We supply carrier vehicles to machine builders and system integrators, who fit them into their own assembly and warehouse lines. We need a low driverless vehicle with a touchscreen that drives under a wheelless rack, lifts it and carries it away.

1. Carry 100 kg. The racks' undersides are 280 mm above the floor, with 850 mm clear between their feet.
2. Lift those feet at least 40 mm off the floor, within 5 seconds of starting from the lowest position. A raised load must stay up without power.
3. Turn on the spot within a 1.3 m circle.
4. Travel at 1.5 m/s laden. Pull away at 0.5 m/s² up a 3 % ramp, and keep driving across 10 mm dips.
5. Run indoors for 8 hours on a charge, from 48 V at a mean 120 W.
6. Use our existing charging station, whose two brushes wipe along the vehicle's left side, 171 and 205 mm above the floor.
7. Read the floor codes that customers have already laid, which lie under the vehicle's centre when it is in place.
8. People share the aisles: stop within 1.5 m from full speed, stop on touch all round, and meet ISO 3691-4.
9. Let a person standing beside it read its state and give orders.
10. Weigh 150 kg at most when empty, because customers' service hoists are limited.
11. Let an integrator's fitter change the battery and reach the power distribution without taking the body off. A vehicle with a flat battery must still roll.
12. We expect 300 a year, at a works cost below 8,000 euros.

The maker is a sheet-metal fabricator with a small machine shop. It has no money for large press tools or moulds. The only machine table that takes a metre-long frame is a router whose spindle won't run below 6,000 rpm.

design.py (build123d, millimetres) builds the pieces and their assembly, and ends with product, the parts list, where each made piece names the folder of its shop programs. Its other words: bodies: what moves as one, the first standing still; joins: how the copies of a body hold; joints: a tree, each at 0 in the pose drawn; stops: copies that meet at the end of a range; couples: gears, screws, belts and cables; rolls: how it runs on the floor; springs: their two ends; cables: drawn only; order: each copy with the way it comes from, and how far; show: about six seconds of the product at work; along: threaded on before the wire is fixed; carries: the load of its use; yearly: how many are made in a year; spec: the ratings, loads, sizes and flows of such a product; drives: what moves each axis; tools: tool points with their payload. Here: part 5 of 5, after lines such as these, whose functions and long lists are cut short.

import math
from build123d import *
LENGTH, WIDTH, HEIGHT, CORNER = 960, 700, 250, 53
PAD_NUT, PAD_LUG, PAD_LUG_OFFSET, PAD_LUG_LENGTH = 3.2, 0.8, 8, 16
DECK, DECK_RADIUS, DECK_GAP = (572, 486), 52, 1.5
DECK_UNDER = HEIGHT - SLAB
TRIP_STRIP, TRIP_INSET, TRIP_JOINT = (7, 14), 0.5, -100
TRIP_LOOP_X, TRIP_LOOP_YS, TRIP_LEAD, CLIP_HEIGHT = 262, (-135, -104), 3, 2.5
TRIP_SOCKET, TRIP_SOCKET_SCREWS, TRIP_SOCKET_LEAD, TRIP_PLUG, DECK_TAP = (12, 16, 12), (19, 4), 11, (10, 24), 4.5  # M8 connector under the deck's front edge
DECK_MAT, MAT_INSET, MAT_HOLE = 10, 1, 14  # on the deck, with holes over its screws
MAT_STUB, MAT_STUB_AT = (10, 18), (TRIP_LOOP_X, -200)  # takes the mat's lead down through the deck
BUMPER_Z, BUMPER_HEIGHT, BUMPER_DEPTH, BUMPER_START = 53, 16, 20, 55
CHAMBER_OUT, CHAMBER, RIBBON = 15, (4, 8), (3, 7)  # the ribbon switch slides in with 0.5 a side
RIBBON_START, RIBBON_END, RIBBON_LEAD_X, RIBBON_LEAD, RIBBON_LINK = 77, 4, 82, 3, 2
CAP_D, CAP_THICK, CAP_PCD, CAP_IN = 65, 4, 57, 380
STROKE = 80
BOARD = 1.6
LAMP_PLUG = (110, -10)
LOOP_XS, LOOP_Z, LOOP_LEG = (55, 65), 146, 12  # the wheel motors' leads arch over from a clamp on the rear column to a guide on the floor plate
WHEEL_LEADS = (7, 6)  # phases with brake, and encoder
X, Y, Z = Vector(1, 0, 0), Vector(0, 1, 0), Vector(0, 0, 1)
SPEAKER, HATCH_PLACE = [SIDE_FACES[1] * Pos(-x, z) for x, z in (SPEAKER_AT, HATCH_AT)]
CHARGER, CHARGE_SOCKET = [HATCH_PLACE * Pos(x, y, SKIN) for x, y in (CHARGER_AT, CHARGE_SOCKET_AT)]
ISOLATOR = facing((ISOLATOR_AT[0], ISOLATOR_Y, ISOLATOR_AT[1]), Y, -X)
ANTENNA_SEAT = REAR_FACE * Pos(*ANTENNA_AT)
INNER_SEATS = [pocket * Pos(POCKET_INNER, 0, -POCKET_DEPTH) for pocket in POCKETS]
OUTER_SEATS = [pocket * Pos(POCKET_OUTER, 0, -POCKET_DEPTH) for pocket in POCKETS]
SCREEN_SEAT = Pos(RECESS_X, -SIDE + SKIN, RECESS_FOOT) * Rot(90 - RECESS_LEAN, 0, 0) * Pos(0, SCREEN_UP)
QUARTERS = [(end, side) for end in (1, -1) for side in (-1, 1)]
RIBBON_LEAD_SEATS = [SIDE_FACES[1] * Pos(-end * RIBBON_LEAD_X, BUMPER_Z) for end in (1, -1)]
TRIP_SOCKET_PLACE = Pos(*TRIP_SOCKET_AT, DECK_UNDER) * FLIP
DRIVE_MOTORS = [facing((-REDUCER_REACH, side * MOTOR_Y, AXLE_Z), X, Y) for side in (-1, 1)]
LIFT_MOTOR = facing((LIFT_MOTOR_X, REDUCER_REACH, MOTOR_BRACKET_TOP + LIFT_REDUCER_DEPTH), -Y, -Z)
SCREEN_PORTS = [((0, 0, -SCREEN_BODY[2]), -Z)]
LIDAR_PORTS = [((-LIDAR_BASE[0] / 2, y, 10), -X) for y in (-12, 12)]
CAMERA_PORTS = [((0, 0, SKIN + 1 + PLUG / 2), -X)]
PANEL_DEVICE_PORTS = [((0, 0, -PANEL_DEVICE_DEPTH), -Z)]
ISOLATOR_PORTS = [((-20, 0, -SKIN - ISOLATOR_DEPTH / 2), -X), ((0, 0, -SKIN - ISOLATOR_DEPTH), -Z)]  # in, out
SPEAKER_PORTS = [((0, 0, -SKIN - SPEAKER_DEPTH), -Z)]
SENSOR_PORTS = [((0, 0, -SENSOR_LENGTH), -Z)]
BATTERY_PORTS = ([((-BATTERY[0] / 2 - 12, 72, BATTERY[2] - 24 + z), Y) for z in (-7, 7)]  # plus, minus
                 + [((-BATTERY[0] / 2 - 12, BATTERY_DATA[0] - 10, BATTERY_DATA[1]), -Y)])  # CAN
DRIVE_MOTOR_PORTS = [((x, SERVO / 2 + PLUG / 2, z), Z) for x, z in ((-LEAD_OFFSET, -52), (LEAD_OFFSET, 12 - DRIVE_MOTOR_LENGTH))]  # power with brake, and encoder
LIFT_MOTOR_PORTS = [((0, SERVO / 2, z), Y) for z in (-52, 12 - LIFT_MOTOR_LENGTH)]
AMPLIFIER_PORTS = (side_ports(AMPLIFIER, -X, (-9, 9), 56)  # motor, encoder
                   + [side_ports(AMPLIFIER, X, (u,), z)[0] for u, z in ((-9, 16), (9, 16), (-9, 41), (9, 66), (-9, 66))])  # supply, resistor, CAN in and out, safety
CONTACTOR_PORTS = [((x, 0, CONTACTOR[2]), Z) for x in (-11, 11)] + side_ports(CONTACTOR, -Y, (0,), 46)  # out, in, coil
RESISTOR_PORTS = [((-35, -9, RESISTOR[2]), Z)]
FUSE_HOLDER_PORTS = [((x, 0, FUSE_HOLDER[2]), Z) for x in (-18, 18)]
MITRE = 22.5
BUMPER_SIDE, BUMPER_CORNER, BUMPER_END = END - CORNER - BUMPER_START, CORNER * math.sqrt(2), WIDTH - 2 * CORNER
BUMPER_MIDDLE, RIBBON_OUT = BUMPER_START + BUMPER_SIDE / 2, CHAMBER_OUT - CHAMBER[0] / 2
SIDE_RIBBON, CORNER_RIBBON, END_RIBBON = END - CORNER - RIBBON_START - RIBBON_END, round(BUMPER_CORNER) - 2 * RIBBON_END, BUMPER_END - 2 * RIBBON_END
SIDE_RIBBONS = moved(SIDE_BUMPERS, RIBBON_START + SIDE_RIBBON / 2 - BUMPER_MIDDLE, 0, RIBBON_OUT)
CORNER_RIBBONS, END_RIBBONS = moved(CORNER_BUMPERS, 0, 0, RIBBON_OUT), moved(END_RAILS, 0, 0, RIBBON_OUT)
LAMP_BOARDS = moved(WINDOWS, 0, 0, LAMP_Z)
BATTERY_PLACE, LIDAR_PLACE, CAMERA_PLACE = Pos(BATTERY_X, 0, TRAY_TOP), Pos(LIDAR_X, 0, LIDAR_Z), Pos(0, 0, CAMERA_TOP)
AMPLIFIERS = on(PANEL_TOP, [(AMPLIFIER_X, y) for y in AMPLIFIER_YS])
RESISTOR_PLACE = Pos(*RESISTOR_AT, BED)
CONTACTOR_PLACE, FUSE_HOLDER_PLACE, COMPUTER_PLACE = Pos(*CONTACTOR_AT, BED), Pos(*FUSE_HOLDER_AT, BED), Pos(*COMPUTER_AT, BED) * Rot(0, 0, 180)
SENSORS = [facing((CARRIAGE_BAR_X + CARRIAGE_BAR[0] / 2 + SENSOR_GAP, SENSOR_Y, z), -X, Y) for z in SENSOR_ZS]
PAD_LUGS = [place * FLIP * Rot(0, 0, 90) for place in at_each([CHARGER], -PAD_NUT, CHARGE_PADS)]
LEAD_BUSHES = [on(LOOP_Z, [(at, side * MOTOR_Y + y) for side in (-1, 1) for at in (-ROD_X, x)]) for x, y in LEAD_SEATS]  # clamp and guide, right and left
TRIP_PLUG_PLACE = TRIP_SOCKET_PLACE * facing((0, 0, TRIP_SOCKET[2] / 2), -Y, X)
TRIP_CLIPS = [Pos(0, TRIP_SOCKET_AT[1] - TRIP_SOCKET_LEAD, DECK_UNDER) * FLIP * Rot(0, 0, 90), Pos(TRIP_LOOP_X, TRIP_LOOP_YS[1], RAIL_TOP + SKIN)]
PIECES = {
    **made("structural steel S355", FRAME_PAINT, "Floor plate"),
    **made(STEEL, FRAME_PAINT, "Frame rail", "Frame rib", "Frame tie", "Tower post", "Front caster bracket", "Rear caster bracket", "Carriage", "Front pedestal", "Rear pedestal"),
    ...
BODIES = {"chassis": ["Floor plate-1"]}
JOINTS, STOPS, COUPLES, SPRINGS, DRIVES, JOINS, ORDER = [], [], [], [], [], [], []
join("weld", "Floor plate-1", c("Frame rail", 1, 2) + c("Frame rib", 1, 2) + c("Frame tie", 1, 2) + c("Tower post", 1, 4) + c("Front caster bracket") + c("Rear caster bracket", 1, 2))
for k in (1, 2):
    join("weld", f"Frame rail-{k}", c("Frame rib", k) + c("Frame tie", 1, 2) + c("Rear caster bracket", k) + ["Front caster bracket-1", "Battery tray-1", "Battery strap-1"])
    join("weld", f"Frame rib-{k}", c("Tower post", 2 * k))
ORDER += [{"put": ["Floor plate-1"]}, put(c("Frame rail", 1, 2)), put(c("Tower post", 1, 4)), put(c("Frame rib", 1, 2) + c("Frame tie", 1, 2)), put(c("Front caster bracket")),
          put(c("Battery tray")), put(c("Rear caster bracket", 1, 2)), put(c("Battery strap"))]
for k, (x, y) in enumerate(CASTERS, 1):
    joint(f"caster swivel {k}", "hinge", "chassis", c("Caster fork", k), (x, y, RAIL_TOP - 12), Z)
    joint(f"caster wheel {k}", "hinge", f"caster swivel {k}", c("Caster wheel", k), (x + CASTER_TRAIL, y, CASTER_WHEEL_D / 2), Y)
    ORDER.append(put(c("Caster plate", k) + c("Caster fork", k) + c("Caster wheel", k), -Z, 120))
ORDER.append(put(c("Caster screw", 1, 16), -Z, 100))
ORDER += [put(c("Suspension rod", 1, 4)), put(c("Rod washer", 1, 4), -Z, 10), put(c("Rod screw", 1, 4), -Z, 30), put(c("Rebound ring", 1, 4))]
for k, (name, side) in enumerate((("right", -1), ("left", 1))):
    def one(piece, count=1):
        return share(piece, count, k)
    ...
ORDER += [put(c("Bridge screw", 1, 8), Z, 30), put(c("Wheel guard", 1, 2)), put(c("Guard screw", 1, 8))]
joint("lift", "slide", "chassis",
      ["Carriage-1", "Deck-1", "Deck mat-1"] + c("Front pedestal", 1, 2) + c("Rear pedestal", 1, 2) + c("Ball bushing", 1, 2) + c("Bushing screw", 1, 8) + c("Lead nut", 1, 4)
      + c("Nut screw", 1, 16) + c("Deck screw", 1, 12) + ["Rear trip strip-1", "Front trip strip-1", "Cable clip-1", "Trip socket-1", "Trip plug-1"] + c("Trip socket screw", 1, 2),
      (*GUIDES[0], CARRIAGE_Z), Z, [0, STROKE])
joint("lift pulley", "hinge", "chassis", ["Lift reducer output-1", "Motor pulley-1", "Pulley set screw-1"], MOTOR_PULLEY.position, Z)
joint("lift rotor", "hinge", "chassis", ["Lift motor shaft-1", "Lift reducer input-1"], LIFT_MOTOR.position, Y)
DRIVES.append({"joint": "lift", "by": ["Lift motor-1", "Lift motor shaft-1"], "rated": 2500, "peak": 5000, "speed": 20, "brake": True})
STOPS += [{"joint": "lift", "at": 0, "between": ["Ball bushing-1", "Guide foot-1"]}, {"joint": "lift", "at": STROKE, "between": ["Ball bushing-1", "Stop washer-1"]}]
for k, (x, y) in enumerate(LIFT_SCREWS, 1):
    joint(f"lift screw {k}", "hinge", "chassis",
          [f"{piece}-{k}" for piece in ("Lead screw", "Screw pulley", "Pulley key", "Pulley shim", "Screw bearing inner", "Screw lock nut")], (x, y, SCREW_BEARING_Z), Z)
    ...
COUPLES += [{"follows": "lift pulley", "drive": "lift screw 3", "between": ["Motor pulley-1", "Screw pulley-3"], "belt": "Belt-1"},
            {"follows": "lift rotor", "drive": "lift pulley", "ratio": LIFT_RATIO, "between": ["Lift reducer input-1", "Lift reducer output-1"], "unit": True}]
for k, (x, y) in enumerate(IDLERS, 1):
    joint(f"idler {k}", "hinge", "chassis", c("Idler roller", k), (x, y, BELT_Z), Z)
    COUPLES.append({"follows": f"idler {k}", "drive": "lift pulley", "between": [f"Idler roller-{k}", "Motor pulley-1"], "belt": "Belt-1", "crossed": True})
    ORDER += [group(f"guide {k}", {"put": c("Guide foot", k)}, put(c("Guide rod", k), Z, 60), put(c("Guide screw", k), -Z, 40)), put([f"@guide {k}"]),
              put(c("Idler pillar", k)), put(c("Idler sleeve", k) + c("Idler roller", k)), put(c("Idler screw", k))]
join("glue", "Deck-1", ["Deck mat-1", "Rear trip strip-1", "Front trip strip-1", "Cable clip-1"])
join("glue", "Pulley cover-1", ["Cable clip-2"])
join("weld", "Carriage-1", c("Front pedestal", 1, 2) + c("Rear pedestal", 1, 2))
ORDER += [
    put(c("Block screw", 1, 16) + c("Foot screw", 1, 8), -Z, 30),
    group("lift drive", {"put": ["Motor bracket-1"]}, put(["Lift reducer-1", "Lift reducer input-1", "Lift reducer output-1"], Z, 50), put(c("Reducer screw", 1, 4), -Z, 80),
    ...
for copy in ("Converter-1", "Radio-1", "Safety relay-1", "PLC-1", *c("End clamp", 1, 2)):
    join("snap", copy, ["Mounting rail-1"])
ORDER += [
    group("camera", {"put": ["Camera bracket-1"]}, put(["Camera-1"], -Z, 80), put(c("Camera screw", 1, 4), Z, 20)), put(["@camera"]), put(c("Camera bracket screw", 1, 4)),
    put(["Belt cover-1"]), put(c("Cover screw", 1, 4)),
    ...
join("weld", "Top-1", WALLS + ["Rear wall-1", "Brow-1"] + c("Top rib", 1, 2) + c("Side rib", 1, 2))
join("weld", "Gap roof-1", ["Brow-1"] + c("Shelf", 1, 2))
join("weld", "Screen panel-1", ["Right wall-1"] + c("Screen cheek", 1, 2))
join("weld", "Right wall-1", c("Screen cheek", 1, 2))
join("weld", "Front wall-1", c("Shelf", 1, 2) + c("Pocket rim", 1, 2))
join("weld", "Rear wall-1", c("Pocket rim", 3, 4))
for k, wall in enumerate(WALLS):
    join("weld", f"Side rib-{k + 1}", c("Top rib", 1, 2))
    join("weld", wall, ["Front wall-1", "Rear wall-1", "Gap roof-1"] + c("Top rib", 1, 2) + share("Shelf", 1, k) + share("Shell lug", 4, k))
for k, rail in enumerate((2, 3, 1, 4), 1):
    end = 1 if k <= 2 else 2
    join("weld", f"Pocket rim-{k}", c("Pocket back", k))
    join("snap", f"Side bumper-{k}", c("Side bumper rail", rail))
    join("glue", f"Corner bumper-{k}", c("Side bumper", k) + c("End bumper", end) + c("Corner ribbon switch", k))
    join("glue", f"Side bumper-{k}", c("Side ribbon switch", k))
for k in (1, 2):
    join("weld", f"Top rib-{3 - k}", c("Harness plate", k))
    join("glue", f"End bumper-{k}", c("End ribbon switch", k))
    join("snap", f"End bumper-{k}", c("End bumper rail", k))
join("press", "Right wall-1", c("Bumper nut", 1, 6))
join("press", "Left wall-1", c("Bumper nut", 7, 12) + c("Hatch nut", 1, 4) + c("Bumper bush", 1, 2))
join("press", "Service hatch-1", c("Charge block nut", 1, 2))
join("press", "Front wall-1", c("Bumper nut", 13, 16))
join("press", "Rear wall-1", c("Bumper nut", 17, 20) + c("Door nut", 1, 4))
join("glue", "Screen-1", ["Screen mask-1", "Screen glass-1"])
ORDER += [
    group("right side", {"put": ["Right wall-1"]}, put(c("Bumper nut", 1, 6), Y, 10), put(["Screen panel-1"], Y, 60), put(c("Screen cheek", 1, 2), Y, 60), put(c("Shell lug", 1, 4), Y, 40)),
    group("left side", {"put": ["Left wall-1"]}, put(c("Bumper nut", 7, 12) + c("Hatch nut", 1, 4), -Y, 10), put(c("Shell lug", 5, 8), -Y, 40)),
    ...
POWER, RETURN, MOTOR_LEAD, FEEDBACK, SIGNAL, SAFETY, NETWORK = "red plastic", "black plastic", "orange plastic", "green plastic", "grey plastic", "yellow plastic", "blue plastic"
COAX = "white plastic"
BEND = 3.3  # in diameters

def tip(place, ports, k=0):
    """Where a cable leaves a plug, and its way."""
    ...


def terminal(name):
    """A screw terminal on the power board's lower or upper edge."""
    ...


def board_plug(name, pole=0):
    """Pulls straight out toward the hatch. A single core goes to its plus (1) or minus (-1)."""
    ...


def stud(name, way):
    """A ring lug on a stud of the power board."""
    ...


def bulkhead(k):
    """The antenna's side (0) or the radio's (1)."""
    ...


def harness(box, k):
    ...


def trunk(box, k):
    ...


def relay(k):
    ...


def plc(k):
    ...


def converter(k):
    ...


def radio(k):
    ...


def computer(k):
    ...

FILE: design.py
def amplifier(drive, k):
    return tip(AMPLIFIERS[drive], AMPLIFIER_PORTS, k)


def lamp(k):
    return (LAMP_BOARDS[k] * Pos(*LAMP_PLUG, BOARD + 3)).position, -Z


def pad(k):
    return (PAD_LUGS[k] * Pos(0, -PAD_LUG_OFFSET, PAD_LUG_LENGTH)).position, -Y


def ribbon(k):
    """The lead at the back of the first ribbon of the front (0) or rear (1) bumper."""
    return (RIBBON_LEAD_SEATS[k] * Pos(0, 0, RIBBON_OUT)).position, -Y


def seat(place):
    return tip(place, PANEL_DEVICE_PORTS)


def cable(d, finish, start, end, *corners, body="chassis"):
    """From start to end, straight between its corners and rounded at each."""
    points = [start[0], *(Vector(corner) for corner in corners), end[0]]
    through = [start]
    for before, corner, after in zip(points, points[1:], points[2:]):
        a, b = (corner - before).normalized(), (after - corner).normalized()
        reach = BEND * d * math.tan(math.radians(a.get_angle(b)) / 2)
        through += [(corner - a * reach, a), (corner + b * reach, b)]
    return {"d": d, "finish": finish, "through": [[body, list(at), list(way)] for at, way in through + [(end[0], -end[1])]]}


def ribbon_links():
    """Plug leads round the mitres put the five ribbons of a bumper in series; the last one, on the right, has the end resistor."""
    for k, corner in enumerate(CORNER_RIBBONS):
        ends = [(SIDE_RIBBONS[k], SIDE_RIBBON, 1), (END_RIBBONS[k // 2], END_RIBBON, QUARTERS[k][0] * QUARTERS[k][1])]
        for own, (place, length, end) in zip((-1, 1), ends):
            mitre = corner * Pos(own * (BUMPER_CORNER / 2 + (RIBBON_OUT + RIBBON[0] / 2) * math.tan(math.radians(MITRE))), 0, RIBBON[0] / 2)
            tips = [((at * Pos(way * size / 2, 0, RIBBON[0] / 2)).position, Plane(at).x_dir * way) for at, size, way in ((corner, CORNER_RIBBON, own), (place, length, end))]
            yield cable(RIBBON_LINK, SAFETY, *tips, mitre.position)


STRIP_Y = DECK[1] / 2 - TRIP_INSET - TRIP_STRIP[0]  # the trip strips' inner face
STRIP_Z, STRIP_LEAD = DECK_UNDER - CLIP_HEIGHT, 12

def trip_link():
    """Puts the two trip strips in series, where they meet on the left."""
    ends = [Vector(TRIP_JOINT + side * STRIP_LEAD, STRIP_Y, STRIP_Z) for side in (-1, 1)]
    return cable(TRIP_LEAD, SAFETY, *[(end, -Y) for end in ends], *[end - Y * STRIP_LEAD for end in ends], body="lift")


def deck_lead():
    """From the trip strips, through a clip, to the side of their socket."""
    x, end = TRIP_JOINT + STRIP_LEAD, (TRIP_SOCKET_PLACE * Pos(-TRIP_SOCKET[0] / 2, TRIP_SOCKET_LEAD, TRIP_SOCKET[2] / 2)).position
    return cable(TRIP_LEAD, SAFETY, (Vector(x, -STRIP_Y, STRIP_Z), Y), (end, -X), (x, end.Y, STRIP_Z), (end.X - 50, end.Y, STRIP_Z), end - X * 20, body="lift")


def mat_lead():
    """From the mat's stub to the back of the same socket."""
    end = (TRIP_SOCKET_PLACE * Pos(0, TRIP_SOCKET[1], TRIP_SOCKET[2] / 2)).position
    return cable(TRIP_LEAD, SAFETY, (Vector(MAT_STUB_AT[0], MAT_STUB_AT[1] + MAT_STUB[0] / 2, end.Z), Y), (end, -Y), body="lift")


def trip_lead(*corners):
    """From the deck's plug to the safety relay. Its loop is 238 long and spans 214 with the deck raised, where a hand reaches under the rim to unplug it."""
    plug, clip = (TRIP_PLUG_PLACE * Pos(0, 0, TRIP_PLUG[1])).position, (TRIP_CLIPS[1] * Pos(0, 0, CLIP_HEIGHT)).position
    radius = (plug.Z - clip.Z) / 2
    lead = cable(TRIP_LEAD, SAFETY, (clip, -Y), relay(8), *corners)
    lead["through"][:0] = [["lift", list(plug), list(Y)], ["lift", [plug.X, clip.Y, plug.Z], list(Y)], ["chassis", list(clip + (Y + Z) * radius), list(-Z)]]
    return lead


def wheel_lead(side, k, *corners):
    """Phases and brake (0) or encoder (1) of the right (0) or left (1) wheel's motor. Between clamp and guide it rolls in an arch of 8 diameters' radius or more,
    which is 55 longer than the shortest way with the wheel hanging."""
    d, finish, plug = WHEEL_LEADS[k], (MOTOR_LEAD, FEEDBACK)[k], tip(DRIVE_MOTORS[side], DRIVE_MOTOR_PORTS, k)
    clamp, guide = [bush.position + Z * LOOP_LEG for bush in LEAD_BUSHES[k][2 * side:2 * side + 2]]
    sprung = cable(d, finish, plug, (clamp, -Z), (clamp.X, clamp.Y, plug[0].Z), body=("right suspension", "left suspension")[side])
    lead = cable(d, finish, (guide, -Z), amplifier(side, k), *corners)
    lead["through"][:0] = sprung["through"] + [["chassis", list((clamp + guide) / 2 + Z * (guide.X - clamp.X) / 2), list(X)]]
    return lead


CABLES = [
    # Battery, fuse, isolator and contactor
    cable(7, POWER, tip(BATTERY_PLACE, BATTERY_PORTS, 0), tip(FUSE_HOLDER_PLACE, FUSE_HOLDER_PORTS, 0),
          (-464, 114, 191), (-290, 114, 191), (-290, 114, 110), (-290, 240, 110), (-218, 240, 110)),
    cable(7, POWER, tip(FUSE_HOLDER_PLACE, FUSE_HOLDER_PORTS, 1), tip(ISOLATOR, ISOLATOR_PORTS, 0), (-182, 240, 112), (-182, 292, 104), (-222, 318, 90)),
    cable(7, POWER, tip(ISOLATOR, ISOLATOR_PORTS, 1), stud("switched", Z),
          (-292, 264, 90), (-150, 264, 90), (-150, 258, 188), (-118, 281, 188), (-78, 281, 156), (104, 281, 156), (112, 256, 218), (250, 256, 218), (288, 275.6, 218)),
    cable(7, POWER, stud("contactor", X), tip(CONTACTOR_PLACE, CONTACTOR_PORTS, 1), (386, 276, 160)),
    cable(7, POWER, tip(CONTACTOR_PLACE, CONTACTOR_PORTS, 0), stud("drives", X), (364, 276, 135)),
    cable(7, RETURN, tip(BATTERY_PLACE, BATTERY_PORTS, 1), stud("minus", -X),
          (-464, 114, 205), (-275, 114, 205), (-275, 293, 190), (-215, 293, 156), (116, 293, 156), (116, 275.5, 110)),
    cable(4, NETWORK, tip(BATTERY_PLACE, BATTERY_PORTS, 2), plc(8),
          (-464, -114, 113), (-312, -114, 113), (-312, -262, 113), (-312, -262, 182), (-312, -298.8, 182), (-280, -298.8, 168), (40, -298.8, 168), (110, -252, 190), (224, -247, 190)),
    # Charging, in loops of 350 and more
    cable(3, POWER, pad(0), board_plug("pads", 1), (214, 320, 205), (275, 320, 205), (275, 320, 95), (187.5, 320, 95), (187.5, 320, 187)),
    cable(3, RETURN, pad(1), board_plug("pads", -1), (214, 312, 171), (282, 312, 171), (282, 312, 90), (192.5, 312, 90), (192.5, 312, 187)),
    cable(6, POWER, seat(CHARGE_SOCKET), board_plug("socket"), (315, 289, 110), (315, 289, 165), (290, 335, 165), (156, 335, 92), (156, 335, 187)),
    # Drives: feeds, resistor, motors and CAN
    cable(8, POWER, terminal("right"), amplifier(0, 2), (230, 270.5, 65), (340, 320, 65), (340, 215, 65), (300, 175, 65), (300, 129, 65)),
    cable(8, POWER, terminal("left"), amplifier(1, 2), (252, 270.5, 62), (327, 295, 55), (327, 166, 55), (284, 166, 55), (258, 166, 65)),
    cable(6, POWER, terminal("lift"), amplifier(2, 2), (274, 270.5, 65), (316, 270.5, 65), (316, 203, 65)),
    cable(5, POWER, tip(RESISTOR_PLACE, RESISTOR_PORTS), amplifier(2, 3), (375, 201, 92), (298, 221, 92), (266, 221, 65)),
    wheel_lead(0, 0, (55, -162, 106), (55, 112, 106), (90, 147, 105)),
    wheel_lead(0, 1, (65, -142, 106), (65, 106, 106), (88, 129, 105)),
    wheel_lead(1, 0, (55, 142, 105), (68, 184, 105)),
    wheel_lead(1, 1, (65, 162, 116), (108, 166, 105)),
    cable(7, MOTOR_LEAD, tip(LIFT_MOTOR, LIFT_MOTOR_PORTS, 0), amplifier(2, 0), (314, 104, 179), (314, 243, 179), (265, 243, 56), (96, 243, 56), (96, 221, 105)),
    cable(6, FEEDBACK, tip(LIFT_MOTOR, LIFT_MOTOR_PORTS, 1), amplifier(2, 1), (305, 160, 179), (305, 234, 179), (258, 234, 60), (104, 234, 60), (104, 203, 105)),
    cable(4, NETWORK, plc(3), amplifier(0, 4), (332.5, -180, 80.5), (332.5, -180, 115), (332.5, 140, 115), (300, 140, 115), (265, 129, 90)),
    cable(4, NETWORK, amplifier(0, 5), amplifier(1, 4), (260, 147, 115), (260, 166, 90)),
    cable(4, NETWORK, amplifier(1, 5), amplifier(2, 4), (260, 184, 115), (260, 203, 90)),
    # Converter and 24 V
    cable(5, POWER, terminal("converter"), converter(2), (269, 270.5, 207), (327, 245, 207), (327, 245, 121), (327, -291, 121), (111, -291, 121), (111, -291, 85.5)),
    cable(4, POWER, converter(3), relay(3), (129, -291, 85.5), (170.5, -291, 84.5)),
    cable(4, POWER, converter(1), radio(1), (129, -277, 68.5), (150, -277, 85.5)),
    cable(4, POWER, converter(0), plc(1), (111, -280, 68.5), (140, -280, 53), (318, -280, 53), (318, -220, 53), (318, -220, 80.5)),
    cable(4, POWER, converter(4), computer(0), (111, -286, 102.5), (120, -258, 163), (95, -280.5, 163), (-90, -280.5, 163), (-120, -278, 184), (-161, -233, 184)),
    # Stop circuit on the frame
    trip_link(),
    deck_lead(),
    mat_lead(),
    trip_lead((262, -135, 104.5), (262, -160, 128), (262, -276, 128), (225, -276, 100.5), (198.5, -276, 100.5)),
    cable(5, SAFETY, relay(5), amplifier(0, 6), (198.5, -280, 84.5), (327, -280, 84.5), (327, -165, 115), (327, 129, 115)),
    cable(5, SAFETY, relay(2), amplifier(1, 6), (198.5, -280, 68.5), (338, -280, 68.5), (338, -165, 115), (338, 166, 115)),
    cable(5, SAFETY, relay(1), amplifier(2, 6), (184.5, -286, 68.5), (343.5, -286, 68.5), (343.5, -165, 115), (343.5, 203, 115)),
    cable(4, SAFETY, relay(0), tip(CONTACTOR_PLACE, CONTACTOR_PORTS, 2),
          (170.5, -292, 68.5), (349, -292, 68.5), (349, -165, 115), (349, 190, 115), (375, 215, 115), (375, 238, 91)),
    cable(4, SAFETY, terminal("sense"), relay(7),
          (236, 270.5, 201), (260, 257, 201), (332.5, 257, 201), (332.5, 257, 121), (332.5, -165, 121), (332.5, -286, 100.5), (184.5, -286, 100.5)),
    cable(5, SAFETY, relay(6), tip(LIDAR_PLACE, LIDAR_PORTS, 0), (170.5, -292, 100.5), (349, -292, 100.5), (349, -165, 121), (349, -12, 121), (349, -12, 160)),
    cable(4, SAFETY, relay(4), plc(0), (184.5, -286, 84.5), (318, -286, 93), (318, -240, 80.5)),
    # Lift sensors and Ethernet
    cable(4, SIGNAL, plc(7), tip(SENSORS[0], SENSOR_PORTS), (318, -180, 110.5), (318, -140, 110.5), (295, -140, 110.5), (266, -140, 138)),
    cable(4, SIGNAL, plc(6), tip(SENSORS[1], SENSOR_PORTS), (318, -200, 110.5), (318, -130, 128), (318, -130, 218), (292, -130, 218), (272, -140, 218)),
    cable(5, NETWORK, computer(4), tip(CAMERA_PLACE, CAMERA_PORTS), (-249, -233, 116), (-249, -112, 106), (-110, -112, 106), (-110, 0, 106), (-45, 0, 106), (-28, 0, 118.5)),
    cable(5, NETWORK, computer(1), tip(LIDAR_PLACE, LIDAR_PORTS, 1),
          (-183, -233, 184), (-135, -285, 184), (-105, -285, 162), (105, -285, 162), (150, -297, 150), (343.5, -297, 140), (343.5, -250, 121), (343.5, 12, 121), (343.5, 12, 160)),
    cable(5, NETWORK, computer(2), plc(2),
          (-205, -233, 184), (-150, -292, 184), (-120, -292, 162), (100, -292, 162), (120, -299, 146), (190, -299, 57), (324, -299, 57), (324, -235, 57), (324, -200, 80.5)),
    cable(5, NETWORK, computer(3), radio(0), (-227, -233, 184), (-170, -294, 184), (-140, -294, 156), (100, -294, 156), (130, -283, 128), (150, -284, 68.5)),
    # Trunks to the shell: stop circuit and signals at the front and at the rear, and the antenna's coax
    cable(5, SAFETY, relay(10), trunk(0, 1), (184.5, -280, 116.5), (240, -280, 134), (252, -198, 131), (252, -198, 200)),
    cable(5, SIGNAL, plc(5), trunk(0, 2), (321, -220, 110.5), (321, -221, 147), (252, -221, 147), (252, -218, 200)),
    cable(5, SAFETY, relay(9), trunk(1, 0), (170.5, -280, 116.5), (105, -280, 156), (-252, -280, 156), (-252, -280, 200), (-252, -218, 200)),
    cable(5, SIGNAL, plc(4), trunk(1, 1),
          (321, -240, 110.5), (321, -240, 147), (296, -287, 137), (190, -287, 137), (100, -287, 156), (-246, -287, 156), (-246, -287, 200), (-246, -198, 200)),
    cable(3, COAX, radio(2), bulkhead(1), (150, -273, 102.5), (100, -273, 156), (-240, -273, 156), (-240, -273, 200), (-240, -129, 200)),
    # On the shell, from the front box
    cable(4, SIGNAL, harness(0, 3), seat(OUTER_SEATS[0]), (296.5, -214, 138), (360, -214, 138), (390, -220, 138)),
    cable(4, SIGNAL, harness(0, 2), seat(OUTER_SEATS[1]), (296.5, -198, 156), (356, -198, 156), (356, -198, 202), (356, 220, 202), (356, 220, 138)),
    cable(4, SIGNAL, harness(0, 0), seat(INNER_SEATS[0]), (296.5, -166, 138), (360, -166, 138), (390, -159, 138)),
    cable(4, SIGNAL, harness(0, 1), seat(INNER_SEATS[1]), (296.5, -182, 156), (356, -182, 156), (356, -182, 196), (356, 159, 196), (356, 159, 138)),
    cable(4, SIGNAL, tip(SCREEN_SEAT, SCREEN_PORTS), harness(0, 9), (160, -280, 159), (160, -280, 191), (284.5, -280, 191), (284.5, -280, 156), (284.5, -230, 156)),
    cable(3, SAFETY, ribbon(0), harness(0, 4), (82, 333, 53), (82, 345, 100), (82, 345, 226), (356, 345, 226), (356, -230, 226), (356, -230, 156), (296.5, -230, 156)),
    # On the shell, from the rear box
    cable(4, SAFETY, harness(1, 0), seat(OUTER_SEATS[2]), (-296.5, -230, 138), (-350, -230, 138), (-390, -246, 138)),
    cable(4, SAFETY, harness(1, 2), seat(OUTER_SEATS[3]), (-296.5, -198, 156), (-356, -198, 156), (-356, -198, 243), (-356, 246, 243), (-356, 246, 138)),
    cable(4, SAFETY, harness(1, 3), seat(INNER_SEATS[2]), (-296.5, -182, 156), (-380, -182, 156), (-405, -185, 138)),
    cable(4, SAFETY, harness(1, 4), seat(INNER_SEATS[3]), (-296.5, -166, 156), (-351, -166, 156), (-351, -166, 243), (-351, 185, 243), (-351, 185, 138)),
    cable(3, COAX, bulkhead(0), seat(ANTENNA_SEAT), (-410, -129, 200), (-410, -215, 215)),
    cable(4, SIGNAL, harness(1, 5), lamp(0),
          (-284.5, -230, 156), (-284.5, -258, 156), (-284.5, -258, 186), (-284.5, -314, 186), (-190, -314, 186), (-150, -327, 174), (-105, -327, 174)),
    cable(4, SIGNAL, harness(1, 9), lamp(1), (-284.5, -166, 150), (-373, -166, 150), (-373, -166, 243), (-373, 312, 243), (-373, 312, 172), (-325, 327, 172)),
    cable(3, SIGNAL, harness(1, 7), tip(SPEAKER, SPEAKER_PORTS), (-284.5, -198, 150), (-362, -198, 150), (-362, -198, 243), (-362, 306, 243), (-362, 306, 120), (-220, 306, 120)),
    cable(3, SAFETY, ribbon(1), harness(1, 8),
          (-82, 333, 53), (-104, 344, 75), (-104, 344, 162), (-380, 344, 162), (-380, 344, 243), (-380, -174, 243), (-380, -174, 150), (-284.5, -182, 150)),
    *ribbon_links(),
]

product = {
    "name": "Low lifting AGV with side touchscreen",
    "yearly": 300,
    "pieces": PIECES,
    "bodies": BODIES,
    "joins": JOINS,
    "joints": JOINTS,
    "stops": STOPS,
    "couples": COUPLES,
    "springs": SPRINGS,
    "drives": DRIVES,
    "cables": CABLES,
    "order": ORDER,
    "tools": [{"on": "Deck mat-1", "at": [0, 0, HEIGHT + DECK_MAT], "payload_kg": 100}],
    "carries": [{"on": ["Deck-1"], "newtons": 1000}],
    "rolls": {"along": [1, 0, 0], "wheels": [["right wheel", "Tread-1"], ["left wheel", "Tread-2"], *[[f"caster wheel {k}", f"Caster wheel-{k}"] for k in range(1, 5)]]},
    "show": [{"move": {"roll": 400}, "seconds": 1.5}, {"move": {"lift": STROKE}, "seconds": 2}, {"move": {"roll": 800}, "seconds": 1.5}, {"move": {"lift": 0}, "seconds": 1.5}],
    "spec": {"size": [LENGTH + 2 * BUMPER_DEPTH, 2 * (CAP_IN + CAP_THICK), HEIGHT + DECK_MAT], "grams": 143000, "volts": 48, "watts": 120, "run_hours": 8},
}
